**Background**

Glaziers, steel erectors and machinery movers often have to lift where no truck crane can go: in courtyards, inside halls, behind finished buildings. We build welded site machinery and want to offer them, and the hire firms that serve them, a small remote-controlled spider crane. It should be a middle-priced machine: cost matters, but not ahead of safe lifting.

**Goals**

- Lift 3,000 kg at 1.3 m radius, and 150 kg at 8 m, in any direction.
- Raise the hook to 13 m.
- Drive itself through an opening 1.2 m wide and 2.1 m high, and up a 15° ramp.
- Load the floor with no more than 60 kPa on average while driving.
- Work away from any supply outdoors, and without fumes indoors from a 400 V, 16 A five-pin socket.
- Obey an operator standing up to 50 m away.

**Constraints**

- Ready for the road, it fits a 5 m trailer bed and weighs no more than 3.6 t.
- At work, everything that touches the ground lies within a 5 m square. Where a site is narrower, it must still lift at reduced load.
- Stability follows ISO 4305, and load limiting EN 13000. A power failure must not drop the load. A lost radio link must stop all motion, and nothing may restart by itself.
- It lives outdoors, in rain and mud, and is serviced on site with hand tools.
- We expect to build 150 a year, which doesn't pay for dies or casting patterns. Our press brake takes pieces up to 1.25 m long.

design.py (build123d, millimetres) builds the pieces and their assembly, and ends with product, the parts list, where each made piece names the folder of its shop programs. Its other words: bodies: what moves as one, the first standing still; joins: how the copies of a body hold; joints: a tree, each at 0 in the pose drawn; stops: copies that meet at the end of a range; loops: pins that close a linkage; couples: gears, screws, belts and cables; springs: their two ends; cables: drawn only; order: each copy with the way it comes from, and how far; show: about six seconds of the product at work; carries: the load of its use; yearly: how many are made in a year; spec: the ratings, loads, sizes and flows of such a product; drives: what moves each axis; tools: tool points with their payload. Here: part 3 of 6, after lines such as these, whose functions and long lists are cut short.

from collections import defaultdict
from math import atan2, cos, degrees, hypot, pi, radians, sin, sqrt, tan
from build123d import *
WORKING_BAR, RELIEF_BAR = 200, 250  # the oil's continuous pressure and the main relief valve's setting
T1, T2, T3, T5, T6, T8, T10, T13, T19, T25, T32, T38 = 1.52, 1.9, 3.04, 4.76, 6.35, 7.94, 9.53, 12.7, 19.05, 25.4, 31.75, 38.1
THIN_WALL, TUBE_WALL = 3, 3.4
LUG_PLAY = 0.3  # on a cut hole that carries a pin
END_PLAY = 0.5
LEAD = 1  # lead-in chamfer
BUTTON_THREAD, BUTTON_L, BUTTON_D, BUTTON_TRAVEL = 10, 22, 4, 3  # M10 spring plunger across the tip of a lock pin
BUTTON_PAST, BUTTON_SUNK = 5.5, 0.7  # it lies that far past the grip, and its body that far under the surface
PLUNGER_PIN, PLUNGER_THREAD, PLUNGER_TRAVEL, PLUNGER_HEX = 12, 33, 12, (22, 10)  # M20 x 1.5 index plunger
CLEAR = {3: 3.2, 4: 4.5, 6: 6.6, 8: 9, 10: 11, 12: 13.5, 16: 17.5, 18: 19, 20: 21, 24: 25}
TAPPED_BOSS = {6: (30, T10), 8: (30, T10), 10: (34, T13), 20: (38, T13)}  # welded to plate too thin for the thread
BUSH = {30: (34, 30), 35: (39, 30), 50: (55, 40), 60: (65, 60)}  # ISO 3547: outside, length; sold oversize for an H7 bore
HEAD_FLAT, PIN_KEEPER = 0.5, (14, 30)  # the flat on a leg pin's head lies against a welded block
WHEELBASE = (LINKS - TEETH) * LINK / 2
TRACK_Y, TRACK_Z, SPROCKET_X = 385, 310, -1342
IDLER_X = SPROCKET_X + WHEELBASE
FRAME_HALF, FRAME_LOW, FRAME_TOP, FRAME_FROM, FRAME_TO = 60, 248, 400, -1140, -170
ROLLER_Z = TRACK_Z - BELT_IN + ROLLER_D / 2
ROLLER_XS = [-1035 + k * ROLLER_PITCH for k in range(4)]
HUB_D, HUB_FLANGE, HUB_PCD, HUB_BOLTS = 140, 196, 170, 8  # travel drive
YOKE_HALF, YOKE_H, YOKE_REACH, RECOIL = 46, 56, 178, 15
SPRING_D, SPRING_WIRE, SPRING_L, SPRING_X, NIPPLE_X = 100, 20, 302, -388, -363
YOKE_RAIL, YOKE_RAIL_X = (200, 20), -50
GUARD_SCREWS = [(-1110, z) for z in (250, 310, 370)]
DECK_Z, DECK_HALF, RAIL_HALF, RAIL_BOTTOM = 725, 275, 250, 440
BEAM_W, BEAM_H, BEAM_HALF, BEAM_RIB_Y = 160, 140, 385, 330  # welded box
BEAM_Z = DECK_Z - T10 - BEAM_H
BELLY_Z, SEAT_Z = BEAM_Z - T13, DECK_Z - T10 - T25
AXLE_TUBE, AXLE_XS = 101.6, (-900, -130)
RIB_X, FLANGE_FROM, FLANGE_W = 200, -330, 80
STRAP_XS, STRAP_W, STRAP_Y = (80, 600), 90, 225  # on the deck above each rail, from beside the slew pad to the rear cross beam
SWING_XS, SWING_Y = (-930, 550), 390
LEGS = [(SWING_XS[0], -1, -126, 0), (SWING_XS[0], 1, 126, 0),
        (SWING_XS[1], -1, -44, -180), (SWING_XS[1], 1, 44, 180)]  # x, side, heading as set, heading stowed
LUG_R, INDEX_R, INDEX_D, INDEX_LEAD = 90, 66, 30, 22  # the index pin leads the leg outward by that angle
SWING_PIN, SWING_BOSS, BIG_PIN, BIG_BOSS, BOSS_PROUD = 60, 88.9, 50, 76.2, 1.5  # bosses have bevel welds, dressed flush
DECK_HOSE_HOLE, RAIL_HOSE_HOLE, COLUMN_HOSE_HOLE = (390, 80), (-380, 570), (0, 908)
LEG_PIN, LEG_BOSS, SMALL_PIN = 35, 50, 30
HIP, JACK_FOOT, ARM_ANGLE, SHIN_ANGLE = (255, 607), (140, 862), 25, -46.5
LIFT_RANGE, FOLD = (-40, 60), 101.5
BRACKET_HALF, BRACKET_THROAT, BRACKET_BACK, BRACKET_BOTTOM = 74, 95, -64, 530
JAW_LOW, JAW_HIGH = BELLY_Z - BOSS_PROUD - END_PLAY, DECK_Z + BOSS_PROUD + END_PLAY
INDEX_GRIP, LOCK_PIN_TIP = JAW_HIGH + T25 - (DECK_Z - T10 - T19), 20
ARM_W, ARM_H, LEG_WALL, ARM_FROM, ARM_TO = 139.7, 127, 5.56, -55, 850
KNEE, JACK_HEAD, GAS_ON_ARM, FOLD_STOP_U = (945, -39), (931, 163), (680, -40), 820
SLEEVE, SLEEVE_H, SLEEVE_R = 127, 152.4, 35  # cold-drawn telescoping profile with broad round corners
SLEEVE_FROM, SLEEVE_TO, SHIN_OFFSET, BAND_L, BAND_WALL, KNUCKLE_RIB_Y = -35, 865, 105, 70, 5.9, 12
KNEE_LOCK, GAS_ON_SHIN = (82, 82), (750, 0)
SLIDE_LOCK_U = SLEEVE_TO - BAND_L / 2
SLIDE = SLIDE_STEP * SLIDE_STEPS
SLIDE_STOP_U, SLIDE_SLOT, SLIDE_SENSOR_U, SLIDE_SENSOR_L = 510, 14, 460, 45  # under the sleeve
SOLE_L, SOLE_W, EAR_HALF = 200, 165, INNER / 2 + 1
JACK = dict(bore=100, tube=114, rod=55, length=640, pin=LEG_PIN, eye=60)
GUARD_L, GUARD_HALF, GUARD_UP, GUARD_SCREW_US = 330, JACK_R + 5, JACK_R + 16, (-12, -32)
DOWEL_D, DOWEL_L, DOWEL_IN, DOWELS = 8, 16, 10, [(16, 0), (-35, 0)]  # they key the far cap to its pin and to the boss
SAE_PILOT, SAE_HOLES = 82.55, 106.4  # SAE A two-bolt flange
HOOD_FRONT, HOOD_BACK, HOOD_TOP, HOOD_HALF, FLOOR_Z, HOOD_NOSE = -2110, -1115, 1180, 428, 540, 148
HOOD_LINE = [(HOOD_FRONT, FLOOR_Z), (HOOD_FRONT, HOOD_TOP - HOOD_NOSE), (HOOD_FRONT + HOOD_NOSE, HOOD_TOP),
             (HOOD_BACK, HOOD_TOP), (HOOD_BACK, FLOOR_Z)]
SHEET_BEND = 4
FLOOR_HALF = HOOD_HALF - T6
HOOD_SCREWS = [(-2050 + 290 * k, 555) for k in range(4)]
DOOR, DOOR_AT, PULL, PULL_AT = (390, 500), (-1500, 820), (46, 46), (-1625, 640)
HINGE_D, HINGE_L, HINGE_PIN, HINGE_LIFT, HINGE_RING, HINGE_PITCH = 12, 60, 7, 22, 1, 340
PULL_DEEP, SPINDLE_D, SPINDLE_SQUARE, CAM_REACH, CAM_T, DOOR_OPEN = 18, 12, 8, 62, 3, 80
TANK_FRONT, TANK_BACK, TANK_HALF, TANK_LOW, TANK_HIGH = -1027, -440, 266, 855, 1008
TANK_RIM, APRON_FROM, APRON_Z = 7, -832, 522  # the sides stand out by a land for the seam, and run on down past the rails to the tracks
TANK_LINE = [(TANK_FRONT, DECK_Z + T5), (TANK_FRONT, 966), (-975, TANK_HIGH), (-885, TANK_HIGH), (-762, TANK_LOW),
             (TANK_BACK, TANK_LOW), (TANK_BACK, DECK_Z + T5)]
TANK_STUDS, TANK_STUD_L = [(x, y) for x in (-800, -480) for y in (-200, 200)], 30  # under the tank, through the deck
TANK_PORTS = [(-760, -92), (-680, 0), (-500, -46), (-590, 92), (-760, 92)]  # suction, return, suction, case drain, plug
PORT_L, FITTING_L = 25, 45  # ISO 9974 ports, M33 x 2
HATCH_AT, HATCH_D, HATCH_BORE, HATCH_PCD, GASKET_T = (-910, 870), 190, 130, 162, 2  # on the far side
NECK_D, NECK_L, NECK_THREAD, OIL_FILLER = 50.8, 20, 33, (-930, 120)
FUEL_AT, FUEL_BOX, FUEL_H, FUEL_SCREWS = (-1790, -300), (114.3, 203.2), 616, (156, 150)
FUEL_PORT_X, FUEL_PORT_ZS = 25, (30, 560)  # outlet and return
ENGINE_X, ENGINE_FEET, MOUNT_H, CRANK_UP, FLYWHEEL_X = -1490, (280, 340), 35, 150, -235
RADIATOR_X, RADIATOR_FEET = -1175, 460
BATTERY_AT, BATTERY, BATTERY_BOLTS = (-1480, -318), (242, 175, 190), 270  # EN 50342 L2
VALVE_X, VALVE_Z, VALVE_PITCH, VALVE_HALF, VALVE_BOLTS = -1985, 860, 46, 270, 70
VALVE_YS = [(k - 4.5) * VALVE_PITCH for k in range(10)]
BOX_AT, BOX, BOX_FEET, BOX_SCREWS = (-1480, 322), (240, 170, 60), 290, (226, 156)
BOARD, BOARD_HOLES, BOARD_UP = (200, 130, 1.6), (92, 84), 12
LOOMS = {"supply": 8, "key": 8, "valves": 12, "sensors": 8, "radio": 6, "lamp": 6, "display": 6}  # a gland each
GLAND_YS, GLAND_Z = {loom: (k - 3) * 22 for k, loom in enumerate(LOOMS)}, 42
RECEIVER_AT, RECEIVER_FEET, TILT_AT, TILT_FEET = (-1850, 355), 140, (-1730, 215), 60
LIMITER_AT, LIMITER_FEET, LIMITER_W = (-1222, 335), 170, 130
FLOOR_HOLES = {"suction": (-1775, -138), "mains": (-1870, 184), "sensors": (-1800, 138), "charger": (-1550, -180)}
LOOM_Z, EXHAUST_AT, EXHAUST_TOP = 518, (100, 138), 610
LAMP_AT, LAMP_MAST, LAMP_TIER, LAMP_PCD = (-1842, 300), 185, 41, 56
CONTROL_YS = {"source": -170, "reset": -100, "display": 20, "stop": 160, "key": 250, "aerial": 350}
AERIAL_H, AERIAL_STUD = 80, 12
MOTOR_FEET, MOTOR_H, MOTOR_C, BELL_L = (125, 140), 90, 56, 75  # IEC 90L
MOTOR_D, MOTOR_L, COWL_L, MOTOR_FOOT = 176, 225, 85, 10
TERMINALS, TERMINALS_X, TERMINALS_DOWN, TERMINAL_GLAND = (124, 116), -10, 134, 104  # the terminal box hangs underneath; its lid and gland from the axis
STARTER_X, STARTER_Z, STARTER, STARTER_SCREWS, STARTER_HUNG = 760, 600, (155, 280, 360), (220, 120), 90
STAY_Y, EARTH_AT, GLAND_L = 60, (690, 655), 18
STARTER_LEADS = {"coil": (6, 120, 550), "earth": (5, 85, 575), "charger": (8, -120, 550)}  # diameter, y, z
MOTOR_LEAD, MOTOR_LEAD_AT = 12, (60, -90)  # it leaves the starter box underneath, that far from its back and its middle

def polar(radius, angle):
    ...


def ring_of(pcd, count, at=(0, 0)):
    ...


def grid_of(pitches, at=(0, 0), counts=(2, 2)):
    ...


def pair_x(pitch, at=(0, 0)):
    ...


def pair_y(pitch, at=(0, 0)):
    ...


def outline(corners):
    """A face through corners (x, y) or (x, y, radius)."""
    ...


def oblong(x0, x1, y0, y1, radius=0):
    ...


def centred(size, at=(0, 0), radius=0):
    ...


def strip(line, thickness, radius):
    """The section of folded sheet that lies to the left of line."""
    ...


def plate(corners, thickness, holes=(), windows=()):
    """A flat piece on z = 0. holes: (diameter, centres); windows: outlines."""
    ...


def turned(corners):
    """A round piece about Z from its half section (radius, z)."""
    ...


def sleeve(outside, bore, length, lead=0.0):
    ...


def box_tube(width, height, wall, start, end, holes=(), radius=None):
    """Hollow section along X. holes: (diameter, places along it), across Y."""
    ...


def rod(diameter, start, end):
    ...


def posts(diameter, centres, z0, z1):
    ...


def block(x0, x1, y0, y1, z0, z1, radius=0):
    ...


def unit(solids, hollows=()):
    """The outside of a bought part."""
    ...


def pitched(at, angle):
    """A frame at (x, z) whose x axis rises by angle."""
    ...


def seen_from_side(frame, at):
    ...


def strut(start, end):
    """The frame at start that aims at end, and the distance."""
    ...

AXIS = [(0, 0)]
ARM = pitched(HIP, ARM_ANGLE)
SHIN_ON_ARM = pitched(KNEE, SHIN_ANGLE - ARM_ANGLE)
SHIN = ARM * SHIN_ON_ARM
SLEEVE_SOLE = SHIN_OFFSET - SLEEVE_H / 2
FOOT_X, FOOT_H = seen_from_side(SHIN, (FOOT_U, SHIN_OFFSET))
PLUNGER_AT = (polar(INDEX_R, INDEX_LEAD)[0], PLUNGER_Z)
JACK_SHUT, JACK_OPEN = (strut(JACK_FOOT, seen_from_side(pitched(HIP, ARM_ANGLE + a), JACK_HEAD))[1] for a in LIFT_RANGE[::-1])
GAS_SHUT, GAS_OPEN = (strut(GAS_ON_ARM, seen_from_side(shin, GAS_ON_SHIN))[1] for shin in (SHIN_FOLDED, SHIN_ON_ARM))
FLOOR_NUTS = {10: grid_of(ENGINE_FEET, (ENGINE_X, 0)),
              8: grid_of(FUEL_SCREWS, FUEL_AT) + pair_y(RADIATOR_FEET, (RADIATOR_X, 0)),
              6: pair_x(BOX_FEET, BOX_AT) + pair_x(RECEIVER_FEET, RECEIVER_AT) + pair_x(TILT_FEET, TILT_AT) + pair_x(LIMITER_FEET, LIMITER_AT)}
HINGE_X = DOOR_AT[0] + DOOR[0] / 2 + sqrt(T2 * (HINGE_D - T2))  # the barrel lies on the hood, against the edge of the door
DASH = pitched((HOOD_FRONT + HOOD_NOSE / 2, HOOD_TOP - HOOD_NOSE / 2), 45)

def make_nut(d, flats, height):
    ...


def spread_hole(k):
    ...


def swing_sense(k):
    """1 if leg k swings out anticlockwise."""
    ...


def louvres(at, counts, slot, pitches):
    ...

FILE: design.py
def make_hood_side():
    corners = [HOOD_LINE[0], *[(*c, SHEET_BEND) for c in HOOD_LINE[1:-1]], HOOD_LINE[-1]]
    with BuildPart() as side:
        with BuildSketch():
            add([outline(corners), strip(HOOD_LINE, T2, SHEET_BEND)])
            add(outline(centred((DOOR[0] - 50, DOOR[1] - 24), DOOR_AT, 12)), mode=Mode.SUBTRACT)
            with Locations(*HOOD_SCREWS):
                Circle(CLEAR[6] / 2, mode=Mode.SUBTRACT)
        extrude(amount=T2)
    return side.part


def make_service_door():
    return plate(centred(DOOR, DOOR_AT, 12), T2, windows=[centred(PULL, PULL_AT, 4), *louvres((-1450, 665), (4, 7), (48, 13), (57, 23))])


def make_door_pull():
    half = PULL[0] / 2 - 0.2
    barbs = Solid.extrude(Plane.XZ.offset(8) * outline([(-half - 0.8, -T2), (half + 0.8, -T2), (half - 0.1, -T2 - 5), (0.1 - half, -T2 - 5)]), (0, 16, 0))
    return unit([block(-half - 6, half + 6, -half - 6, half + 6, 0, 3, 8), block(-half, half, -half, half, -PULL_DEEP, 0, 4), barbs],
                [block(1.5 - half, half - 1.5, 1.5 - half, half - 1.5, 5 - PULL_DEEP, 3, 3), *posts(SPINDLE_D + 0.2, AXIS, -PULL_DEEP, 0)])


def spindle_square(play):
    half = (SPINDLE_SQUARE + play) / 2
    return block(-half, half, -half, half, -PULL_DEEP - 0.2 - CAM_T, -PULL_DEEP - 0.2)


def make_latch_wing():
    """In the pull's frame."""
    floor, end = 5.1 - PULL_DEEP, -PULL_DEEP - 0.2 - CAM_T
    return unit([*posts(20, AXIS, floor, floor + 3), block(-3, 3, -16, 16, floor + 2, 2, 2), *posts(SPINDLE_D, AXIS, end + CAM_T, floor), spindle_square(0)], posts(4, AXIS, end, end + 11))


def make_latch_cam():
    """In the pull's frame; its cranked tongue lies behind the side of the hood."""
    root, tip = -PULL_DEEP - 0.2 - CAM_T, -2 * T2 - CAM_T
    with BuildPart() as cam:
        with BuildSketch(Plane.XZ):
            add(strip([(-CAM_REACH, tip), (-50, tip), (-42, root), (10, root)], CAM_T, 2))
        extrude(amount=9, both=True)
        add(spindle_square(0.1), mode=Mode.SUBTRACT)
    return cam.part


def hinge_half(side):
    """Half the barrel of a bullet hinge, which lies along Y on z = 0; side -1 is the lower half."""
    long = (HINGE_L - HINGE_RING) / 2
    with BuildPart() as half:
        with Locations(Location((0, side * (HINGE_L - long) / 2, HINGE_D / 2), (90, 0, 0))):
            Cylinder(HINGE_D / 2, long)
        fillet(half.edges().filter_by(GeomType.CIRCLE).sort_by(lambda e: side * e.center().Y)[-1], HINGE_D * 0.36)
    return half.part


def make_hinge_post():
    with BuildPart() as half:
        add(hinge_half(-1))
        with Locations(Location((0, (HINGE_LIFT - HINGE_RING) / 2, HINGE_D / 2), (90, 0, 0))):
            Cylinder(HINGE_PIN / 2, HINGE_LIFT + HINGE_RING)
        chamfer(half.edges().filter_by(GeomType.CIRCLE).sort_by(Axis.Y)[-1], HINGE_PIN * 0.15)
    return half.part


def make_hinge_socket():
    with BuildPart() as half:
        add(hinge_half(1))
        with Locations(Location((0, HINGE_LIFT / 2, HINGE_D / 2), (90, 0, 0))):
            Cylinder(HINGE_PIN / 2 + 0.1, HINGE_LIFT + 2, mode=Mode.SUBTRACT)
    return half.part


def make_hinge_ring():
    with BuildPart() as ring:
        with Locations(Location((0, 0, HINGE_D / 2), (90, 0, 0))):
            Cylinder(HINGE_D / 2, HINGE_RING - 0.04)
            Cylinder(HINGE_PIN / 2 + 0.1, HINGE_RING, mode=Mode.SUBTRACT)
    return ring.part


def make_tank_wrap():
    with BuildPart() as wrap:
        with BuildSketch(Plane.XZ):
            add(strip(TANK_LINE, T3, SHEET_BEND))
        extrude(amount=TANK_HALF, both=True)
        add(posts(NECK_THREAD + 2, [OIL_FILLER], TANK_HIGH, TANK_HIGH + T3), mode=Mode.SUBTRACT)
    return wrap.part


def make_tank_side(holes=()):
    (x0, _), (_, z1), (x2, z2), (x3, _), (x4, z4), (x5, _), _ = TANK_LINE
    rim, sill = TANK_RIM, DECK_Z + 2
    return plate([(x0 - rim, sill), (x0 - rim, z1 + 3, 10), (x2 - 3, z2 + rim, 10), (x3 + 3, z2 + rim, 10), (x4 + 3, z4 + rim, 5), (x5 + rim, z4 + rim, 10),
                  (x5 + rim, APRON_Z, 10), (APRON_FROM, APRON_Z, 10), (APRON_FROM, sill, 2)], T3, holes)


def make_tank_base():
    return plate(oblong(TANK_FRONT - TANK_RIM, TANK_BACK + TANK_RIM, -TANK_HALF, TANK_HALF), T5, [(NECK_THREAD + 2, TANK_PORTS)])


def make_hatch_side():
    return make_tank_side([(HATCH_BORE - 10, [HATCH_AT])])


def make_hatch_ring():
    return plate(HATCH_D, T13, [(HATCH_BORE, AXIS), (8, ring_of(HATCH_PCD, 6))])


def make_hatch_gasket():
    return plate(HATCH_D, GASKET_T, [(HATCH_BORE, AXIS), (CLEAR[8], ring_of(HATCH_PCD, 6))])


def make_hatch_cover():
    return plate(HATCH_D, T5, [(CLEAR[8], ring_of(HATCH_PCD, 6))])


def port_plug(*more):
    """Seals on z = 0; the thread points to -z."""
    return unit([make_nut(20, 41, 12), *posts(NECK_THREAD, AXIS, -18, 12), *more])


def make_strainer():
    """Its mesh stands clear of the tank's floor."""
    return port_plug(*posts(28, AXIS, -130, -18), *posts(25, AXIS, 12, FITTING_L))


def make_drain_tee():
    return port_plug(*posts(10, pair_y(16), 12, FITTING_L))


def weld_socket(length):
    r, bore = NECK_D / 2, NECK_THREAD / 2
    return turned([(bore, 0), (r - LEAD, 0), (r, LEAD), (r, length - LEAD), (r - LEAD, length), (bore, length)])


def make_tank_port():
    return weld_socket(PORT_L)


def make_filler_neck():
    return weld_socket(NECK_L)


def make_filler_cap():
    return turned([(0, -16), (NECK_THREAD / 2, -16), (NECK_THREAD / 2, 0), (28, 0), (28, 14, 5), (0, 14)])


def make_fuel_tank_shell():
    with BuildPart() as shell:
        add(box_tube(FUEL_BOX[1], FUEL_BOX[0], TUBE_WALL, 0, FUEL_H))
        with Locations(*[(z, FUEL_BOX[1] / 2, -FUEL_PORT_X) for z in FUEL_PORT_ZS]):
            Cylinder(4, 10, rotation=(90, 0, 0), mode=Mode.SUBTRACT)
    return shell.part


def make_fuel_barb():
    return turned([(2, -8), (4, -8), (4, 0), (8, 0), (8, 6), (4, 6), (4, 22), (2, 22)])


def make_fuel_tank_base():
    return plate(centred((FUEL_SCREWS[0] + 28, FUEL_BOX[1] + 16), radius=10), T5, [(CLEAR[8], grid_of(FUEL_SCREWS))])


def make_fuel_tank_top():
    return plate(centred((FUEL_BOX[0] - T3, FUEL_BOX[1] - T3), radius=5), T3, [(NECK_THREAD + 2, AXIS)])


def pump_seat(x, z):
    """SAE A pilot, coupling bore and two M10 holes in a face that looks toward -X."""
    return [rod(SAE_PILOT + 0.05, (x, 0, z), (x + 7, 0, z)), rod(19.1, (x, 0, z), (x + 40, 0, z)), *[rod(10, (x, y, z), (x + 22, y, z)) for _, y in pair_y(SAE_HOLES)]]

def make_engine():
    """Stands on z = 0, flywheel toward -X."""
    crankcase = [block(-160, 150, -95, 95, 0, 90, 25), block(-175, 170, -110, 110, 85, 330, 20), block(-165, 160, -85, 85, 325, 410, 15), block(-150, 145, -60, 60, 405, 465, 35)]
    feet = [block(x - 25, x + 25, -ENGINE_FEET[1] / 2 - 22, ENGINE_FEET[1] / 2 + 22, 0, 10, 10) for x, _ in pair_x(ENGINE_FEET[0])]
    flywheel = rod(290, (FLYWHEEL_X, 0, CRANK_UP), (-170, 0, CRANK_UP))
    pulleys = [rod(120, (165, 0, CRANK_UP), (200, 0, CRANK_UP)), rod(70, (165, 0, 290), (235, 0, 290)), rod(300, (230, 0, 290), (255, 0, 290))]
    starter, alternator = rod(80, (-175, -140, 190), (0, -140, 190)), rod(115, (60, -150, 300), (190, -150, 300))
    silencer, air_cleaner = rod(120, (-130, 138, 375), (150, 138, 375)), rod(125, (-170, -105, 470), (60, -105, 470))
    return unit([*crankcase, *feet, flywheel, *pulleys, starter, alternator, silencer, air_cleaner, rod(70, (60, 100, 170), (60, 185, 170)), *posts(42, [EXHAUST_AT], 400, EXHAUST_TOP)],
                posts(CLEAR[10], grid_of(ENGINE_FEET), 0, 10) + posts(38, [EXHAUST_AT], 440, EXHAUST_TOP) + pump_seat(FLYWHEEL_X, CRANK_UP))


def make_engine_mount():
    return turned([(0, -15), (5, -15), (5, 0), (25, 0), (25, MOUNT_H), (5, MOUNT_H), (5, MOUNT_H - 12), (0, MOUNT_H - 12)])


def make_gear_pump():
    """SAE A flange on z = 0, body toward -z."""
    flange = Solid.extrude(outline([(0, -92, 13), (52, 0, 40), (0, 92, 13), (-52, 0, 40)]), (0, 0, -12))
    return unit([flange, block(-50, 50, -41, 41, -100, -10, 22), *posts(SAE_PILOT, AXIS, 0, 6), *posts(19.05, AXIS, 0, 36)], posts(CLEAR[10], pair_y(SAE_HOLES), -12, 0))


def make_radiator():
    half = RADIATOR_FEET / 2
    return unit([block(-30, 30, -half - 15, half + 15, 0, 4, 5), *[block(-25, 25, y - 10, y + 10, 0, 130) for y in (25 - half, half - 25)],
                 block(-30, 30, 15 - half, half - 15, 120, 540, 8), *posts(32, AXIS, 540, HOOD_TOP - FLOOR_Z), *posts(52, AXIS, HOOD_TOP - FLOOR_Z, HOOD_TOP - FLOOR_Z + 16)], posts(CLEAR[8], pair_y(RADIATOR_FEET), 0, 4))


def make_mains_motor():
    """Hangs from its feet on z = 0, with the terminal box underneath; the bell housing points to -X."""
    shoulder, axis, lid, gland = -MOTOR_FEET[0] / 2 - MOTOR_C, -MOTOR_H, -MOTOR_H - TERMINALS_DOWN, -MOTOR_H - TERMINAL_GLAND
    tail, (x0, y0), _, (x1, y1), _ = shoulder + MOTOR_L, *centred(TERMINALS, (TERMINALS_X, 0))
    fins = [Pos(0, 0, axis) * Rot(side * angle, 0, 0) * block(shoulder + 20, tail - 5, -2, 2, 65, MOTOR_D / 2) for side in (-1, 1) for angle in range(80, 140, 15)]
    feet = [block(-78, 78, -87, 87, -MOTOR_FOOT, 0, 5), block(-70, 70, -40, 40, -40, -MOTOR_FOOT)]
    case = [rod(d, (start, 0, axis), (end, 0, axis)) for d, start, end in ((160, shoulder - BELL_L, shoulder), (170, shoulder, shoulder + 20), (140, shoulder, tail), (MOTOR_D, tail, tail + COWL_L))]
    terminals = [block(x0 + 3, x1 - 3, y0 + 3, y1 - 3, lid + 16, axis, 6), block(x0, x1, y0, y1, lid, lid + 16, 8), rod(MOTOR_LEAD + 12, (x1 - 3, 0, gland), (x1 + GLAND_L, 0, gland)),
                 *posts(9, grid_of((TERMINALS[0] - 20, TERMINALS[1] - 20), (TERMINALS_X, 0)), lid - 3, lid)]
    return unit([*case, *fins, *feet, *terminals],
                [*posts(10, grid_of(MOTOR_FEET), -MOTOR_FOOT, 0), *pump_seat(shoulder - BELL_L, axis), rod(MOTOR_LEAD, (x1, 0, gland), (x1 + GLAND_L, 0, gland))])


def make_starter_box():
    """Its back lies on z = 0."""
    depth, width, height = STARTER
    buttons = posts(28, [(-70, 100), (0, 100), (70, 100)], depth - 1, depth + 10)
    glands = [(d, (y, z - STARTER_Z, -GLAND_L), (y, z - STARTER_Z, 0)) for d, y, z in STARTER_LEADS.values()]
    glands.append((MOTOR_LEAD, *[(MOTOR_LEAD_AT[1], -height / 2 - out, MOTOR_LEAD_AT[0]) for out in (GLAND_L, 0)]))
    return unit([block(-width / 2, width / 2, -height / 2, height / 2, 0, depth - 18, 6), block(3 - width / 2, width / 2 - 3, 3 - height / 2, height / 2 - 3, depth - 19, depth, 6),
                 *buttons, rod(62, (width / 2 - 1, -90, 70), (width / 2 + 55, -90, 70)), *[rod(d + 12, *ends) for d, *ends in glands]],
                posts(8, grid_of(STARTER_SCREWS, (0, STARTER_HUNG)), 0, 14) + [rod(*gland) for gland in glands])


def make_battery():
    length, width, height = BATTERY
    return unit([block(-length / 2, length / 2, -width / 2, width / 2, 0, height - 18, 6), block(-length / 2, length / 2, -width / 2, 35, height - 19, height, 6),
                 *posts(18, pair_x(190, (0, 62)), height - 19, height)])


def make_battery_frame():
    return plate(centred((BATTERY_BOLTS + 30, BATTERY[1] + 26), radius=8), T10, [(8, pair_x(BATTERY_BOLTS))], [centred((BATTERY[0] + 1, BATTERY[1] + 1), radius=5)])


def make_battery_bar():
    return plate(centred((BATTERY_BOLTS + 30, 30), radius=8), T5, [(CLEAR[8], pair_x(BATTERY_BOLTS))])


def make_valve_bank():
    spools = [s for y in VALVE_YS for s in (block(-75, 50, y - 21, y + 21, -45, 45, 4), *[rod(36, (45, y, z), (110, y, z)) for z in (-21, 21)])]
    return unit([block(-52, 52, -VALVE_HALF, VALVE_HALF, -42, 42), *spools, rod(76, (0, -VALVE_HALF + 45, 40), (0, -VALVE_HALF + 45, 170))],
                [rod(8, (-75, y, 0), (-60, y, 0)) for y in VALVE_YS[4:]]
                + [rod(10, (x, side * VALVE_HALF, 0), (x, side * (VALVE_HALF - 20), 0)) for x, _ in pair_x(VALVE_BOLTS) for side in (-1, 1)])


def make_valve_lever():
    return turned([(0, -12), (4, -12), (4, 0), (5, 0), (5, 80), (10, 82), (13, 135, 8), (0, 135)])


def make_control_box():
    length, width, height = BOX
    pillars = posts(14, grid_of(BOX_SCREWS), 0, height) + posts(7, grid_of(BOARD_HOLES, counts=(3, 2)), 0, BOARD_UP)
    shell = unit([block(-length / 2, length / 2, -width / 2, width / 2, 0, height, 6), block(-BOX_FEET / 2 - 10, BOX_FEET / 2 + 10, -20, 20, 0, 4, 5)],
                 [block(3 - length / 2, length / 2 - 3, 3 - width / 2, width / 2 - 3, 4, height, 3)])
    glands = [[(-length / 2 - 16, y, GLAND_Z), (3 - length / 2, y, GLAND_Z)] for y in GLAND_YS.values()]
    return unit([shell, *pillars, *[rod(20, *g) for g in glands]],
                [*[rod(d, *g) for d, g in zip(LOOMS.values(), glands)], *posts(CLEAR[6], pair_x(BOX_FEET), 0, 4), *posts(4, grid_of(BOX_SCREWS), height - 14, height),
                 *posts(3, grid_of(BOARD_HOLES, counts=(3, 2)), 4, BOARD_UP)])


def make_control_box_lid():
    return plate(centred(BOX[:2], radius=6), 4, [(CLEAR[4], grid_of(BOX_SCREWS))])


def make_controller_board():
    return plate(centred(BOARD[:2]), BOARD[2], [(CLEAR[3], grid_of(BOARD_HOLES, counts=(3, 2)))])


def footed_case(feet, width, height):
    return unit([block(-feet / 2 - 9, feet / 2 + 9, -15, 15, 0, 4, 5), block(12 - feet / 2, feet / 2 - 12, -width / 2, width / 2, 0, height, 6)], posts(CLEAR[6], pair_x(feet), 0, 4))


def make_radio_receiver():
    return footed_case(RECEIVER_FEET, 100, 55)


def make_load_limiter():
    return footed_case(LIMITER_FEET, LIMITER_W, 48)


def make_tilt_sensor():
    return footed_case(TILT_FEET, 40, 28)


def panel_barrel():
    return posts(22, AXIS, -45, 0)


def make_stop_button():
    return unit([*panel_barrel(), turned([(0, 0), (15, 0), (15, 10), (10, 10), (10, 20), (20, 20), (20, 33, 9), (0, 33)])])


def make_key_switch():
    return unit([*panel_barrel(), *posts(30, AXIS, 0, 12), block(-11, 11, -1.2, 1.2, 11, 36)])


def make_reset_button():
    return unit([*panel_barrel(), *posts(30, AXIS, 0, 10), *posts(22, AXIS, 10, 13)])


def make_source_switch():
    return unit([*panel_barrel(), *posts(30, AXIS, 0, 10), block(-13, 13, -3, 3, 9, 26)])


def make_display():
    return unit([*panel_barrel(), block(-50, 50, -75, 75, 0, 22, 10)], [block(-36, 36, -60, 60, 21, 22, 2)])


def make_aerial():
    """The whole antenna lies in the dome, outside the hood; only its short stud passes through."""
    return unit([*posts(22, AXIS, -AERIAL_STUD, 0), turned([(0, 0), (22, 0), (22, 8), (18, 12), (16, AERIAL_H, 10), (0, AERIAL_H)])])


def make_lamp_mast():
    cap = LAMP_MAST + 3 * LAMP_TIER
    return unit([turned([(0, -16), (10, -16), (10, 0), (35, 0), (35, 4), (18, 4), (11, 14), (11, 130), (24, 140), (24, LAMP_MAST), (12, LAMP_MAST), (12, cap), (22, cap),
                         (22, cap + 4), (0, cap + 4)])], posts(CLEAR[6], ring_of(LAMP_PCD, 3), 0, 4))


def make_lamp_lens():
    return sleeve(48, 24, LAMP_TIER)


# Build sheet: where each copy stands, what it moves with, what joins it, and how it comes in

PLACES, BODIES, PIN_BOSSES = defaultdict(list), defaultdict(list), {}
JOINS, JOINTS, STOPS, LOOPS, COUPLES, DRIVES, SPRINGS, CABLES = ([] for _ in range(8))
X, Y, Z, HERE, SIDES = Vector(1, 0, 0), Vector(0, 1, 0), Vector(0, 0, 1), Location(), (-1, 1)
FLIP = Rot(180, 0, 0)


def beside(side, inner, thickness):
    """A plate drawn in (x, z), its inner face that far to one side."""
    return Pos(0, side * inner + thickness * (side > 0), 0) * Rot(90, 0, 0)


def across(x, y=0, z=0):
    """A plate drawn in (y, z), from x onward."""
    return Pos(x, y, z) * Plane.YZ.location


def facing(at, y, side):
    """At (x, z), with its z axis toward that side."""
    return Pos(at[0], y, at[1]) * Rot(-90 * side, 0, 0)


def rounded(vector):
    return [round(v, 12) for v in vector]


class Bench:
    """Steps of the order that are built in one place."""

    def __init__(self, name, body, frame=HERE, steps=None):
        self.name, self.body, self.frame, self.steps = name, body, frame, [] if steps is None else steps

    def on(self, body, frame=HERE):
        return Bench(self.name, body, frame, self.steps)

    def at(self, *point):
        return (self.frame * Pos(*point)).position

    def way(self, vector):
        return rounded(self.at(*vector) - self.frame.position)

    def copy(self, piece, place, body=None):
        PLACES[piece].append(self.frame * place)
        name = f"{piece}-{len(PLACES[piece])}"
        BODIES[body or self.body].append(name)
        return name

    def step(self, names, *moves):
        if isinstance(moves[0], str):
            self.steps.append({"put": names, "in_place": moves[0]})
        elif len(moves) > 1:
            self.steps.append({"put": names, "path": [self.way(move) for move in moves]})
        else:
            self.steps.append({"put": names, "from": self.way(moves[0].normalized()), "travel": round(moves[0].length)})
        return names

    def put(self, piece, place, *moves, body=None, **joins):
        """moves lead from its place outward; a number is a move along the piece's own z."""
        name = self.copy(piece, place, body)
        own_z = (place * Pos(0, 0, 1)).position - place.position
        self.step([name], *[own_z * m if isinstance(m, (int, float)) else m for m in moves or [60]])
        JOINS.extend([name, other, how] for how, others in joins.items() for other in others)
        return name

    def take(self, group, *moves):
        self.steps.append({"group": group.name, "steps": group.steps})
        self.step(["@" + group.name], *moves)

    def screws(self, piece, face, centres, travel=60, *then):
        return self.step([self.copy(piece, face * Pos(x, y, 0)) for x, y in centres], (face * Pos(0, 0, travel)).position - face.position, *then)

    def pin(self, piece, d, place, grip, *moves):
        name = self.put(piece, place, *moves or [-grip - 30])
        self.put(f"Circlip {d}", place * Pos(0, 0, grip + END_PLAY + 0.05), 20, snap=[name])
        return name

    def bushes(self, d, boss, place, length):
        self.put(f"Bush {d}", place * Pos(0, 0, LEAD), -60, press=[boss])
        self.put(f"Bush {d}", place * Pos(0, 0, length - LEAD - BUSH[d][1]), 60, press=[boss])

    def joint(self, name, kind, on, moves, at, axis, span=None, **more):
        JOINTS.append({"name": name, "type": kind, "on": on, "moves": moves, "at": rounded(self.at(*at)), "axis": self.way(axis),
                       **({"range": [round(v, 3) for v in span]} if span else {}), **more})

    def loop(self, first, second, at):
        LOOPS.append({"between": [first, second], "at": rounded(self.at(at[0], 0, at[1])), "axis": self.way(Y)})


def stop(joint, at, *between):
    STOPS.append({"joint": joint, "at": at, "between": list(between)})


def drive(joint, by, rated, peak, speed):
    # Tracks and winch have disc brakes; on a cylinder the "brake" is its holding valve, and on the slew its self-locking worm
    DRIVES.append({"joint": joint, "by": list(by), "rated": rated, "peak": peak, "speed": speed, "brake": True})


def thrusts(bore, lever=1):
    """What a cylinder gives at the working and at the relief pressure: N, or N m on a lever in metres."""
    return [int(pi / 4 * bore ** 2 * bar / 10 * lever) // 100 * 100 for bar in (WORKING_BAR, RELIEF_BAR)]


def flat(at, y=0):
    return at[0], y, at[1]


def fit_strut(bench, name, pieces, bodies, ends, stroke, way, roll=HERE):
    """A cylinder or gas spring between two bodies; gives its two copies and their frames."""
    frame, length = strut(*ends)
    places = [frame * roll, frame * Pos(length, 0, 0) * roll]
    copies = bench.step([bench.copy(piece, place, f"{name} {part}") for piece, place, part in zip(pieces, places, ("barrel", "rod"))], way)
    bench.joint(f"{name} swing", "hinge", bodies[0], f"{name} barrel", tuple(places[0].position), Y)
    bench.joint(f"{name} stroke", "slide", f"{name} barrel", f"{name} rod", tuple(places[1].position), (places[1].position - places[0].position).normalized(),
                [s - length for s in stroke])
    bench.loop(f"{name} rod", bodies[1], ends[1])
    return copies, [bench.frame * place for place in places]


def weld_track_plate(frame, piece, side, way, onto):
    """With the two rails that the idler's yoke slides between."""
    bench = Bench(f"{piece.lower()} {side}", "chassis", frame.frame)
    wall = bench.put(piece, beside(side, FRAME_HALF, T8), weld=onto)
    for at in pair_y(YOKE_H + 2 * LUG_PLAY + YOKE_RAIL[1], (YOKE_RAIL_X, TRACK_Z)):
        bench.put("Yoke rail", facing(at, side * FRAME_HALF, -side), weld=[wall])
    frame.take(bench, way)
    return wall


def doubler_place(k, z, thickness, toward):
    """Under lug k, with the plate's +y outboard and its +x toward that end of the machine."""
    x, side, _, _ = LEGS[k]
    return Plane((x, side * SWING_Y, z + thickness * (side != toward)), x_dir=X * toward, z_dir=Z * side * toward).location


def weld_chassis(line):
    deck = line.put("Deck", Pos(0, 0, DECK_Z - T10))
    webs, plates, doublers = [], [], []
    for x in SWING_XS:
        pair = [line.put("Beam web", across(x + s * (BEAM_W - T10) / 2 - T10 / 2, 0, BEAM_Z), -Z * 60, weld=[deck]) for s in SIDES]
        for s in SIDES:
            for y in (RAIL_HALF, BEAM_RIB_Y):
                line.put("Beam rib", Pos(x, 0, BEAM_Z) * beside(s, y, T8), -Z * 200, weld=[deck, *pair])
        plates.append(line.put("Beam plate", Pos(x, 0, BELLY_Z), -60, weld=pair))
        webs += pair
    rails = [line.put("Rail", beside(s, RAIL_HALF, T10), Y * s * 400, weld=[deck, *webs[1:3], *plates]) for s in SIDES]
    for k, (x, side, _, _) in enumerate(LEGS):
        piece, inward, pair = ("Front lug doubler", 1, webs[:2]) if x < 0 else ("Rear lug doubler", -1, webs[2:])
        doublers.append([line.put(piece, doubler_place(k, DECK_Z - T10 - T19, T19, inward), Y * side * 200, weld=[deck, *pair]),
                         line.put("Boss doubler", doubler_place(k, BEAM_Z, T13, 1), Y * side * 200, weld=[plates[k // 2], *pair])])
    ribs = [line.put("Chassis rib", across(x), -Z * 400, weld=[deck, *rails]) for x in (-RIB_X - T13, RIB_X)]
    slew_seat = line.put("Slew seat", Pos(0, 0, SEAT_Z), -400, weld=[deck, *ribs, *rails])
    line.put("Slew pad", Pos(0, 0, DECK_Z - T10), weld=[deck, slew_seat])
    for s, rail in zip(SIDES, rails):
        line.put("Rail flange", Pos(0, s * RAIL_HALF, BELLY_Z + T25 * (s > 0)) * Rot(90 + 90 * s, 0, 0), -Z * 250, weld=[rail, *ribs, plates[1]])
        line.put("Deck strap", Pos(0, s * STRAP_Y, DECK_Z), weld=[deck])
    seats = [Pos(x, side * SWING_Y, BELLY_Z - BOSS_PROUD) for x, side, _, _ in LEGS]
    bosses = [line.put("Swing boss", seat, 200, weld=[deck, plates[k // 2], *doublers[k]]) for k, seat in enumerate(seats)]
    axles = [line.put("Axle tube", Pos(x, 0, TRACK_Z) * Rot(0, 0, 90), -Z * 150, weld=rails) for x in AXLE_XS]
    for s in SIDES:
        frame = line.on("chassis", Pos(0, s * TRACK_Y, 0))
        inner = weld_track_plate(frame, "Inner track plate", -s, Y * s * 200, axles)
        frame.put("Drive gusset", Pos(0, -s * (FRAME_HALF + T8), TRACK_Z + s * T10 / 2) * Rot(90 + 90 * s, 0, 0), -Z * 200, weld=[inner, axles[0]])
        bulkhead = frame.put("Spring bulkhead", across(SPRING_X - SPRING_L - T13, 0, TRACK_Z), Y * s * 200, weld=[inner])
        outer = weld_track_plate(frame, "Outer track plate", s, Y * s * 200, [bulkhead])
        roof = Bench(f"track roof {s}", "chassis", frame.frame)
        top = roof.put("Track roof", Pos(0, 0, FRAME_TOP), weld=[inner, outer])
        roof.put("Belt skid", Pos((FRAME_FROM + FRAME_TO) / 2, T13 / 2, FRAME_TOP + T8) * Rot(90, 0, 0), Z * 80, weld=[top])
        frame.take(roof, Y * s * 250)
    floor = line.put("Floor", Pos(0, 0, FLOOR_Z - T5), 300, weld=rails)
    for d, centres in FLOOR_NUTS.items():
        JOINS.extend([boss, floor, "weld"] for boss in line.screws(f"Tapped boss M{d}", Pos(0, 0, FLOOR_Z - T5 - TAPPED_BOSS[d][1]), centres, -30))
    skirts = [line.put("Side skirt", beside(s, FLOOR_HALF, T6), Y * s * 100, weld=[floor]) for s in SIDES]
    line.put("Front skirt", across(HOOD_FRONT + 1), -100, weld=[floor, *skirts])
    for s in SIDES:
        line.put("Valve post", Pos(VALVE_X, 0, 0) * beside(s, VALVE_HALF, T6), Z * 300, weld=[floor])
    line.put("Battery frame", Pos(*BATTERY_AT, FLOOR_Z), weld=[floor])
    stays = [line.put("Starter stay", beside(s, STAY_Y, T6), X * 200, weld=[webs[-1]]) for s in SIDES]
    line.put("Starter hanger", across(STARTER_X - T5, 0, STARTER_Z + STARTER_HUNG), weld=stays)
    for boss, seat in zip(bosses, seats):
        line.bushes(SWING_PIN, boss, seat, DECK_Z - BELLY_Z + 2 * BOSS_PROUD)
    line.screws("Index switch", Pos(0, 0, BEAM_Z + T13), [spread_hole(k) for k in range(len(LEGS))], 160)
    line.screws("Floor grommet", Pos(0, 0, FLOOR_Z - T5), FLOOR_HOLES.values())
    line.screws("Deck grommet", Pos(DECK_HOSE_HOLE[0], 0, DECK_Z - T10), pair_y(2 * DECK_HOSE_HOLE[1]))
    line.put("Deck grommet", facing(RAIL_HOSE_HOLE, -RAIL_HALF, -1))


def fit_wheel(track, name, carrier, at, wheel, axle, way):
    place = facing(at, 0, 1)
    track.joint(name, "hinge", carrier, name, flat(at), Y)
    return track.step([track.copy(wheel, place, name), track.copy(axle, place, carrier)], way)[0]


def fit_track(line, s, name):
    track = line.on("chassis", Pos(0, s * TRACK_Y, 0))
    yoke_x, hub_at, idler_at = IDLER_X - YOKE_REACH - T13, (SPROCKET_X, TRACK_Z), (IDLER_X, TRACK_Z)
    spring = track.put("Recoil spring", across(SPRING_X - SPRING_L, 0, TRACK_Z), 750)
    yoke = Bench(f"{name} yoke", f"{name} yoke", track.frame)
    back = yoke.put("Yoke back", across(yoke_x, 0, TRACK_Z))
    for side in SIDES:
        yoke.put("Yoke arm", Pos(*flat(idler_at)) * beside(side, YOKE_HALF, T13), X * 60, weld=[back])
    tensioner = yoke.put("Tensioner", Pos(yoke_x, 0, TRACK_Z) * Rot(90 * s, 0, 0) * Rot(0, 0, 180) * across(0))
    track.take(yoke, X * 750)
    track.joint(f"{name} recoil", "slide", "chassis", yoke.body, flat(idler_at), -X, (0, RECOIL))  # grease shifts this range along the slot
    SPRINGS.append({"copy": spring, "from": ["chassis", rounded(track.at(SPRING_X - SPRING_L, 0, TRACK_Z))], "to": [yoke.body, rounded(track.at(SPRING_X, 0, TRACK_Z))]})
    idler = fit_wheel(track, f"{name} idler", yoke.body, idler_at, "Idler", "Idler axle", X * 260)
    for side in SIDES:
        track.put("Cap screw M12x30", facing(idler_at, side * (YOKE_HALF + T13), side), body=yoke.body)
    for k, x in enumerate(ROLLER_XS):
        fit_wheel(track, f"{name} roller {k + 1}", "chassis", (x, ROLLER_Z), "Track roller", "Roller axle", -Z * 120)
    for side in SIDES:
        track.screws("Bolt M12x25", facing((0, ROLLER_Z), side * (FRAME_HALF + T8), side), [(x, 0) for x in ROLLER_XS])
    flange, bolts = facing(hub_at, -s * FRAME_HALF, s), ring_of(HUB_PCD, HUB_BOLTS)
    wheel = Bench(f"{name} drive", f"{name} sprocket", track.frame * flange)
    motor = wheel.step([wheel.copy("Travel motor", HERE, "chassis"), wheel.copy("Travel hub", HERE)], Z * 60)
    sprocket = wheel.put("Sprocket", Pos(0, 0, FRAME_HALF - T19 / 2), 100)
    wheel.screws("Cap screw M12x35", Pos(0, 0, FRAME_HALF + T19 / 2), bolts, 100)
    track.take(wheel, Y * s * 320)
    track.screws("Cap screw M12x25", flange * Pos(0, 0, -T8) * FLIP, bolts, 160)
    track.put("Drive guard", beside(s, FRAME_HALF + T8, T6), Y * s * 60)
    track.screws("Bolt M8x16", facing((0, 0), s * (FRAME_HALF + T8 + T6), s), [(x, -s * z) for x, z in GUARD_SCREWS])
    belt = track.put("Track belt", Pos(SPROCKET_X + WHEELBASE / 2, 0, TRACK_Z), "wound")  # endless: levered on with the idler slackened
    stop(f"{name} recoil", 0, idler, belt)
    stop(f"{name} recoil", RECOIL, tensioner, f"Spring bulkhead-{1 + (s > 0)}")
    track.joint(f"{name} track", "hinge", "chassis", wheel.body, flat(hub_at), Y)
    COUPLES.append({"follows": f"{name} idler", "drive": f"{name} track", "between": [idler, sprocket], "belt": belt})
    drive(f"{name} track", motor, 1100, 1200, 230)  # 11.4 cm3 x 37:1 at 200 bar; 2.5 km/h on 16 l/min


def fit_power(line):
    floor = Pos(0, 0, FLOOR_Z)
    engine_feet = grid_of(ENGINE_FEET, (ENGINE_X, 0))
    line.screws("Engine mount", floor, engine_feet)
    line.put("Engine", Pos(ENGINE_X, 0, FLOOR_Z + MOUNT_H), 500)
    line.screws("Bolt M10x20", Pos(0, 0, FLOOR_Z + MOUNT_H + 10), engine_feet, 40)
    line.put("Mains motor", Pos(SWING_XS[1], 0, BELLY_Z), -200)
    for s in SIDES:  # slipped in from the side, and tightened with a spanner
        line.screws("Bolt M8x20", Pos(SWING_XS[1], s * MOTOR_FEET[1] / 2, BELLY_Z - MOTOR_FOOT) * FLIP, pair_x(MOTOR_FEET[0]), 24, Y * s * 80)
    for piece, seat in zip(("Engine pump", "Mains pump"), PUMPS):
        line.put(piece, seat, -50, -Y * 120)
        line.screws("Cap screw M10x30", seat * Pos(0, 0, -12) * FLIP, pair_y(SAE_HOLES), 125)
    line.put("Radiator", Pos(RADIATOR_X, 0, FLOOR_Z), 700)
    line.screws("Bolt M8x20", Pos(RADIATOR_X, 0, FLOOR_Z + 4), pair_y(RADIATOR_FEET))

    fuel = Bench("fuel tank", "chassis", Pos(*FUEL_AT, FLOOR_Z))
    base = fuel.put("Fuel tank base", HERE)
    shell = fuel.put("Fuel tank shell", Pos(0, 0, T5) * Rot(0, -90, 0), Z * 60, weld=[base])
    top = fuel.put("Fuel tank top", Pos(0, 0, T5 + FUEL_H), weld=[shell])
    fuel.put("Filler neck", Pos(0, 0, T5 + FUEL_H + T3), weld=[top])
    ports = [facing((FUEL_PORT_X, T5 + z), FUEL_BOX[1] / 2, 1) for z in FUEL_PORT_ZS]
    for port in ports:
        fuel.put("Tapped boss M8", port, weld=[shell])
    for port in ports:
        fuel.put("Fuel barb", port * Pos(0, 0, T10))
    line.take(fuel, Z * 700)
    line.screws("Bolt M8x20", fuel.frame * Pos(0, 0, T5), grid_of(FUEL_SCREWS))
    line.put("Valve bank", Pos(VALVE_X, 0, VALVE_Z), 400)
    for s in SIDES:
        line.screws("Bolt M10x20", facing((VALVE_X, VALVE_Z), s * (VALVE_HALF + T6), s), pair_x(VALVE_BOLTS))

    oil = Bench("oil tank", "chassis")
    base = oil.put("Oil tank base", Pos(0, 0, DECK_Z))
    wrap = oil.put("Oil tank wrap", HERE, weld=[base])
    sides = [oil.put(piece, beside(s, TANK_HALF, T3), Y * s * 80, weld=[base, wrap]) for s, piece in zip(SIDES, ("Oil tank side", "Oil tank hatch side"))]
    hatch = facing(HATCH_AT, TANK_HALF + T3, 1)
    oil.put("Hatch ring", hatch, weld=sides[1:])
    for at in TANK_PORTS:
        oil.put("Tank port", Pos(*at, DECK_Z) * FLIP, weld=[base])
    for at in TANK_STUDS:
        oil.put("Weld stud", Pos(*at, DECK_Z), -60, weld=[base])
    oil.put("Filler neck", Pos(*OIL_FILLER, TANK_HIGH + T3), weld=[wrap])
    oil.put("Filler cap", Pos(*OIL_FILLER, TANK_HIGH + T3 + NECK_L))
    for piece, at in zip(("Suction strainer", "Return diffuser", "Suction strainer", "Drain tee", "Drain plug"), TANK_PORTS):
        oil.put(piece, Pos(*at, DECK_Z - PORT_L) * FLIP, 160)
    oil.put("Hatch gasket", hatch * Pos(0, 0, T13))
    oil.put("Hatch cover", hatch * Pos(0, 0, T13 + 0.85 * GASKET_T))
    oil.screws("Bolt M8x16", hatch * Pos(0, 0, T13 + 0.85 * GASKET_T + T5), ring_of(HATCH_PCD, 6))
    line.take(oil, Z * 260)
    line.screws("Washer M10", Pos(0, 0, DECK_Z - T10) * FLIP, TANK_STUDS)
    line.screws("Lock nut M10", Pos(0, 0, DECK_Z - T10 - 2) * FLIP, TANK_STUDS)

    line.put("Battery", Pos(*BATTERY_AT, FLOOR_Z), 700)
    line.put("Battery bar", Pos(*BATTERY_AT, FLOOR_Z + BATTERY[2]))
    line.screws("Bolt M8x200", Pos(*BATTERY_AT, FLOOR_Z + BATTERY[2] + T5), pair_x(BATTERY_BOLTS), 230)
    box = Pos(*BOX_AT, FLOOR_Z)
    for piece, place, feet in (("Control box", box, BOX_FEET), ("Radio receiver", Pos(*RECEIVER_AT, FLOOR_Z), RECEIVER_FEET), ("Tilt sensor", Pos(*TILT_AT, FLOOR_Z), TILT_FEET),
                               ("Load limiter", Pos(*LIMITER_AT, FLOOR_Z), LIMITER_FEET)):
        line.put(piece, place, 200)
        line.screws("Button screw M6x16", place * Pos(0, 0, 4), pair_x(feet), 25)
    line.put("Controller board", box * Pos(0, 0, BOARD_UP), 100)
    line.screws("Button screw M3x8", box * Pos(0, 0, BOARD_UP + BOARD[2]), grid_of(BOARD_HOLES, counts=(3, 2)), 80)
    line.put("Control box lid", box * Pos(0, 0, BOX[2]))
    line.screws("Cap screw M4x16", box * Pos(0, 0, BOX[2] + 4), grid_of(BOX_SCREWS))
    earth = facing(EARTH_AT, STAY_Y + T6, 1) * Rot(0, 0, 90)
    line.put("Earth lug", earth)
    line.put("Button screw M6x10", earth * Pos(0, 0, 1))
    line.put("Starter box", across(STARTER_X, 0, STARTER_Z))
    line.screws("Bolt M8x16", across(STARTER_X - T5, 0, STARTER_Z + STARTER_HUNG) * FLIP, grid_of(STARTER_SCREWS), 40)


def hang_door(hood, s, side, name):
    """On two bullet hinges at its rear edge, and shut by a quarter-turn latch in its pull."""
    leaf, latch = f"{name} door", f"{name} door latch"
    door = hood.put("Service door", beside(s, HOOD_HALF + T2, T2), Y * s * 40, body=leaf)
    axis = (HINGE_X, s * (HOOD_HALF + T2 + HINGE_D / 2))
    for _, z in pair_y(HINGE_PITCH, DOOR_AT):
        seat = Plane((HINGE_X, s * (HOOD_HALF + T2), z), x_dir=-X * s, z_dir=Y * s).location
        post, _, socket = hood.step([hood.copy("Hinge post", seat), hood.copy("Hinge ring", seat), hood.copy("Hinge socket", seat, leaf)], Y * s * 40)
        JOINS.extend([[post, side, "weld"], [socket, door, "weld"]])
    pull = hood.on(latch, facing(PULL_AT, s * (HOOD_HALF + 2 * T2), s))
    dish, wing = pull.step([pull.copy("Door pull", HERE, leaf), pull.copy("Latch wing", HERE)], Z * 60)
    JOINS.append([dish, door, "snap"])
    cam, behind = pull.put("Latch cam", HERE, -40), Pos(0, 0, -PULL_DEEP - 0.2 - CAM_T) * FLIP
    pull.put("Wide washer M4", behind, 30)
    pull.put("Button screw M4x8", behind * Pos(0, 0, 1), 30)
    pull.joint(latch, "hinge", leaf, latch, (0, 0, 0), Z * s, (0, 90), holds_by=[wing, dish])
    hood.joint(leaf, "hinge", hood.body, leaf, (*axis, DOOR_AT[1]), -Z * s, (0, DOOR_OPEN), lifts_off=True, after={latch: 90}, holds_by=[cam, side])
    stop(leaf, 0, door, side)


def close_hood(line):
    hood = Bench("hood", "chassis")
    wrap = hood.put("Hood wrap", HERE)
    sides = [hood.put("Hood side", beside(s, HOOD_HALF, T2), Y * s * 60, weld=[wrap]) for s in SIDES]
    hood.put("Exhaust cowl", Pos(ENGINE_X + EXHAUST_AT[0], EXHAUST_AT[1], HOOD_TOP + T2), weld=[wrap])
    for s, side, name in zip(SIDES, sides, ("near", "far")):
        hang_door(hood, s, side, name)
    for piece, y in zip(("Source switch", "Reset button", "Display", "Stop button", "Key switch", "Aerial"), CONTROL_YS.values()):
        hood.put(piece, DASH * Pos(0, y, T2), 80)
        hood.put("Panel nut", DASH * Pos(0, y, 0) * FLIP)
    for at in ring_of(LAMP_PCD, 3, LAMP_AT):
        hood.put("Clinch nut", Pos(*at, HOOD_TOP) * FLIP, press=[wrap])
    mast = Pos(*LAMP_AT, HOOD_TOP + T2)
    tiers = [hood.copy(f"{colour} lens", mast * Pos(0, 0, LAMP_MAST + k * LAMP_TIER)) for k, colour in enumerate(("Green", "Amber", "Red"))]
    hood.step([hood.copy("Lamp mast", mast), *tiers], Z * 60)
    hood.screws("Button screw M6x10", mast * Pos(0, 0, 4), ring_of(LAMP_PCD, 3), 25)
    line.take(hood, Z * 700)
    for s in SIDES:
        line.screws("Button screw M6x10", facing((0, 0), s * (HOOD_HALF + T2), s), [(x, -s * z) for x, z in HOOD_SCREWS], 30)
    line.put("Filler cap", Pos(*FUEL_AT, FLOOR_Z + T5 + FUEL_H + T3 + NECK_L))
    line.screws("Valve lever", Pos(VALVE_X - 75, 0, VALVE_Z) * Rot(0, -90, 0), [(0, y) for y in VALVE_YS[4:]], 100)


def fit_pull_pin(bench, name, piece, place, grip, seat, released, **upright):
    """A pin that is taken out by hand before the joint moves; gives its copy and the moves that free the joint."""
    pin = bench.put(piece, place, -grip - 40, body=name)
    bench.joint(name, "slide", bench.body, name, tuple(place.position), -Plane(place).z_dir, (0, grip + 30), comes_out=True, after=released, **upright)
    stop(name, 0, pin, seat)
    return pin, {**released, name: round(grip + 30, 3)}


def fit_lock_pin(bench, name, piece, place, grip, seat):
    """A sprung button in its tip stands out behind the far cheek; a finger presses it in before the pin is drawn."""
    button = f"{name} button"
    pin, free = fit_pull_pin(bench, name, piece, place, grip, seat, {button: BUTTON_TRAVEL})
    tip = bench.on(name, bench.frame * place * Pos(SMALL_PIN / 2 - BUTTON_SUNK, 0, grip + BUTTON_PAST) * Plane.YZ.location)
    parts = tip.step([tip.copy("Spring plunger body", HERE), tip.copy("Spring plunger pin", HERE, button)], -Z * 40)
    tip.joint(button, "slide", name, button, (0, 0, 0), -Z, (0, BUTTON_TRAVEL), holds_by=parts)
    return pin, free


def fit_index_plunger(bracket, name, hand):
    plunger = bracket.on(bracket.body, bracket.frame * facing(PLUNGER_AT, hand * (BRACKET_HALF + T13), hand))
    parts = plunger.step([plunger.copy("Index plunger body", HERE), plunger.copy("Index plunger knob", HERE, name)], Z * 60)
    plunger.joint(name, "slide", bracket.body, name, (0, 0, 0), Z, (0, PLUNGER_TRAVEL), holds_by=parts)
    return parts[1]


def fit_index_pin(bench, name, hand, jaw, knob):
    """It drops home while the knob is pulled, and the plunger springs out over its collar."""
    place = Pos(*polar(INDEX_R, hand * INDEX_LEAD), JAW_HIGH + T25) * FLIP
    pin, free = fit_pull_pin(bench, name, "Index pin", place, INDEX_GRIP, jaw, {f"{name} catch": PLUNGER_TRAVEL}, holds_by="hand")
    bench.steps[-1]["aside"] = {knob: bench.way(Y * hand * PLUNGER_TRAVEL)}
    return pin, free


def through(at, hand, grip):
    """The place of a pin that goes in toward that hand."""
    return facing(at, -hand * grip / 2, hand)


def weld_keepers(bench, cheek, centres, hand, grip):
    for at in centres:
        bench.put("Pin keeper", through(at, hand, grip) * Pos(LEG_PIN / 2 + HEAD_FLAT + LUG_PLAY + PIN_KEEPER[0] / 2, 0, 0) * FLIP, weld=[cheek])


def leg_frame(k):
    x, side, spread, _ = LEGS[k]
    return Pos(x, side * SWING_Y, 0) * Rot(0, 0, spread)

def fit_leg(line, k):
    _, side, spread, stowed = LEGS[k]
    leg, frame, hand = f"leg {k + 1}", leg_frame(k), swing_sense(k)  # hand: the side of gas spring and index pin
    knee_grip, hip_grip, button_up = ARM_W + 2 * T13, 2 * (BRACKET_HALF + T13), Rot(0, 0, -90 * hand)

    bracket = Bench(f"{leg} bracket", f"{leg} bracket", frame)
    web = bracket.put("Bracket web", across(BRACKET_THROAT))
    handed = HERE if hand > 0 else Pos(0, 0, T25) * FLIP
    jaws = [bracket.put("Bracket jaw", Pos(0, 0, z) * handed, Z * s * 60, weld=[web]) for s, z in zip(SIDES, (JAW_LOW - T25, JAW_HIGH))]
    cheeks = [bracket.put("Plunger cheek" if s == hand else "Bracket cheek", beside(s, BRACKET_HALF, T13), Y * s * 60, weld=[web, *jaws]) for s in SIDES]
    weld_keepers(bracket, cheeks[hand < 0], (HIP, JACK_FOOT), hand, hip_grip)
    knob = fit_index_plunger(bracket, f"{leg} index pin catch", hand)
    line.take(bracket, Y * side * 250)
    root = line.on(bracket.body, frame)
    root.pin("Swing pin", SWING_PIN, Pos(0, 0, JAW_HIGH + T25) * FLIP, JAW_HIGH - JAW_LOW + 2 * T25)
    index, index_free = fit_index_pin(root, f"{leg} index pin", hand, jaws[1], knob)

    arm = Bench(f"{leg} arm", f"{leg} arm", frame * ARM)
    tube = arm.put("Arm tube", HERE)
    hip_seat = facing((0, 0), END_PLAY - BRACKET_HALF, 1)
    boss = arm.put("Hip boss", hip_seat, 180, weld=[tube])
    fold_stop = arm.put("Fold stop", across(FOLD_STOP_U - T13), -Z * 60, weld=[tube])
    cheeks = [arm.put("Knee cheek", beside(s, ARM_W / 2, T13), Y * s * 60, weld=[tube]) for s in SIDES]
    knee_stop = arm.put("Knee stop", SHIN_ON_ARM * across(SLEEVE_FROM - T25), X * 200, weld=cheeks)
    arm.put("Knee cap", pitched((998, 200), -44), weld=cheeks)
    weld_keepers(arm, cheeks[hand < 0], (KNEE, JACK_HEAD), hand, knee_grip)
    arm.bushes(LEG_PIN, boss, hip_seat, 2 * (BRACKET_HALF - END_PLAY))

    shin = Bench(f"{leg} shin", f"{leg} shin", frame * SHIN)
    outer = shin.put("Sleeve tube", Pos(0, 0, SHIN_OFFSET))
    knuckles = [shin.put("Knuckle plate", beside(s, SLEEVE / 2, T5), Y * s * 60, weld=[outer]) for s in SIDES]
    knee_seat = facing((0, 0), END_PLAY - ARM_W / 2, 1)
    boss = shin.put("Knee boss", knee_seat, 180, weld=knuckles)
    for s in SIDES:
        shin.put("Knuckle rib", beside(s, KNUCKLE_RIB_Y, T13), -Z * 100, weld=[outer, boss])
    band = shin.put("Sleeve band", Pos(SLIDE_LOCK_U, 0, SHIN_OFFSET + BAND_WALL - (ARM_W - SLEEVE) / 2), X * 100, weld=[outer])
    shin.put("Spring lug", Pos(*flat(GAS_ON_SHIN)) * beside(hand, SLEEVE / 2, T13), Y * hand * 60, weld=[outer])
    stop_pad = Pos(0, 0, SLEEVE_SOLE - T13)
    shin.put("Slide stop pad", stop_pad, -60, weld=[outer])
    shin.bushes(LEG_PIN, boss, knee_seat, ARM_W - 2 * END_PLAY)

    slider = Bench(f"{leg} inner", f"{leg} inner", frame * SHIN * Pos(0, 0, SHIN_OFFSET))
    inner = slider.put("Inner tube", HERE)
    handle = slider.put("Leg handle", across(SLEEVE_TO + SLIDE), 150, weld=[inner])
    foot = Bench(f"{leg} foot", f"{leg} foot", frame * Pos(FOOT_X, 0, FOOT_H))
    sole = foot.put("Foot sole", Pos(0, 0, -FOOT_H))
    for s in SIDES:
        foot.put("Foot ear", beside(s, EAR_HALF, T10), Z * 60, weld=[sole])
    slider.take(foot, X * 200)
    slider.on(foot.body, foot.frame).pin("Foot pin", SMALL_PIN, facing((0, 0), -hand * (EAR_HALF + T10), hand), 2 * (EAR_HALF + T10))
    shin.take(slider, X * 430)
    stop_screw = shin.put("Cap screw M12x30", stop_pad * Pos(SLIDE_STOP_U, 0, 0) * FLIP)
    shin.put("Slide sensor", stop_pad * Pos(SLIDE_SENSOR_U, 0, 0) * FLIP)
    slide_pin, slide_free = fit_lock_pin(shin, f"{leg} slide pin", "Slide lock pin", through((SLIDE_LOCK_U, SHIN_OFFSET), hand, ARM_W) * button_up, ARM_W, band)

    arm.take(shin, ((SHIN_ON_ARM * Pos(300, 0, 0)).position - SHIN_ON_ARM.position))
    arm.pin("Knee pin", LEG_PIN, through(KNEE, hand, knee_grip), knee_grip)
    knee_pin, knee_free = fit_lock_pin(arm, f"{leg} knee pin", "Knee lock pin", through(seen_from_side(SHIN_ON_ARM, KNEE_LOCK), hand, knee_grip) * button_up, knee_grip, cheeks[hand < 0])
    fit_strut(arm, f"{leg} gas spring", ("Gas spring tube", "Gas spring rod"), (arm.body, shin.body), (GAS_ON_ARM, seen_from_side(SHIN_ON_ARM, GAS_ON_SHIN)),
              (GAS_SHUT, GAS_OPEN), Y * hand * 60, Rot(90 - 90 * hand, 0, 0) * Pos(0, knee_grip / 2 + 16, 0))
    arm.put("Shoulder screw", facing(GAS_ON_ARM, hand * (knee_grip / 2 + 32), hand))
    arm.put("Shoulder screw", SHIN_ON_ARM * facing(GAS_ON_SHIN, hand * (SLEEVE / 2 + T13 + 32), hand), body=shin.body)

    root.take(arm, X * 250 + Z * 100)
    root.pin("Hip pin", LEG_PIN, through(HIP, hand, hip_grip), hip_grip)
    jack, (barrel, head) = fit_strut(root, f"{leg} cylinder", ("Leg cylinder barrel", "Leg cylinder rod"), (bracket.body, arm.body),
                                     (JACK_FOOT, seen_from_side(ARM, JACK_HEAD)), (JACK_SHUT, JACK_OPEN), Z * 250 - X * 80)
    root.pin("Hip pin", LEG_PIN, through(JACK_FOOT, hand, hip_grip), hip_grip)
    line.on(arm.body, arm.frame).pin("Knee pin", LEG_PIN, through(JACK_HEAD, hand, knee_grip), knee_grip)
    guard = line.on(f"{leg} cylinder rod", head * Rot(0, 0, -90))
    guard.put("Rod guard", HERE, 100)
    guard.screws("Button screw M6x10", Pos(0, 0, GUARD_UP + T3), [(0, u) for u in GUARD_SCREW_US])

    spread_out, raised = {f"{leg} swing": 0}, {f"{leg} lift": LIFT_RANGE[1], **slide_free}
    drawn_in = {f"{leg} slide": -SLIDE, f"{leg} foot": -90 - SHIN_ANGLE, **knee_free}
    root.joint(f"{leg} swing", "hinge", "chassis", bracket.body, (0, 0, (JAW_LOW + JAW_HIGH) / 2), Z, sorted((0, stowed - spread)),
               after={**raised, **drawn_in, f"{leg} knee": -FOLD, **index_free}, holds_by=[index, "Deck-1"])
    arm.joint(f"{leg} lift", "hinge", bracket.body, arm.body, (0, 0, 0), -Y, LIFT_RANGE)
    shin.joint(f"{leg} knee", "hinge", arm.body, shin.body, (0, 0, 0), -Y, (-FOLD, 0), after={**spread_out, **raised, **drawn_in}, holds_by=[knee_pin, outer])
    slider.joint(f"{leg} slide", "slide", shin.body, slider.body, (SLEEVE_TO, 0, 0), X, (-SLIDE, 0), after={**spread_out, **raised}, holds_by=[slide_pin, inner])
    foot.joint(f"{leg} foot", "hinge", slider.body, foot.body, (0, 0, 0), -Y, slack=True)
    for end in (0, stowed - spread):
        stop(f"{leg} swing", end, web, "Deck-1")
    stop(f"{leg} knee", 0, outer, knee_stop)
    stop(f"{leg} knee", -FOLD, outer, fold_stop)
    stop(f"{leg} slide", -SLIDE, handle, outer)
    stop(f"{leg} slide", 0, inner, stop_screw)
    drive(f"{leg} lift", jack, *thrusts(JACK["bore"], 0.277), 10)
    return barrel


def fit_orbital_motor(bench, place, rotor):
    parts = bench.step([bench.copy("Orbital motor", place), bench.copy("Orbital motor shaft", place, rotor)], place.position - (place * Pos(0, 0, 80)).position)
    bench.screws("Cap screw M12x30", place * Pos(0, 0, -14) * FLIP, pair_x(SAE_HOLES), 190)
    return parts


def fit_capped_pin(bench, piece, at, half, cap="Pin cap", far=1):
    """The cap on the far side keeps the pin from turning in its bosses."""
    pin, end = bench.put(piece, facing(at, -far * half, far), -2 * half - 30), facing(at, far * half, far)
    for centre, seat in zip(DOWELS, (pin, PIN_BOSSES[at, far])):
        bench.put("Spring pin", end * Pos(*centre, -DOWEL_IN), press=[seat])
    for s in SIDES:
        bench.put("Keeper cap" if s == far else cap, facing(at, s * half, s))
        bench.put("Bolt M12x25", facing(at, s * (half + T6), s))
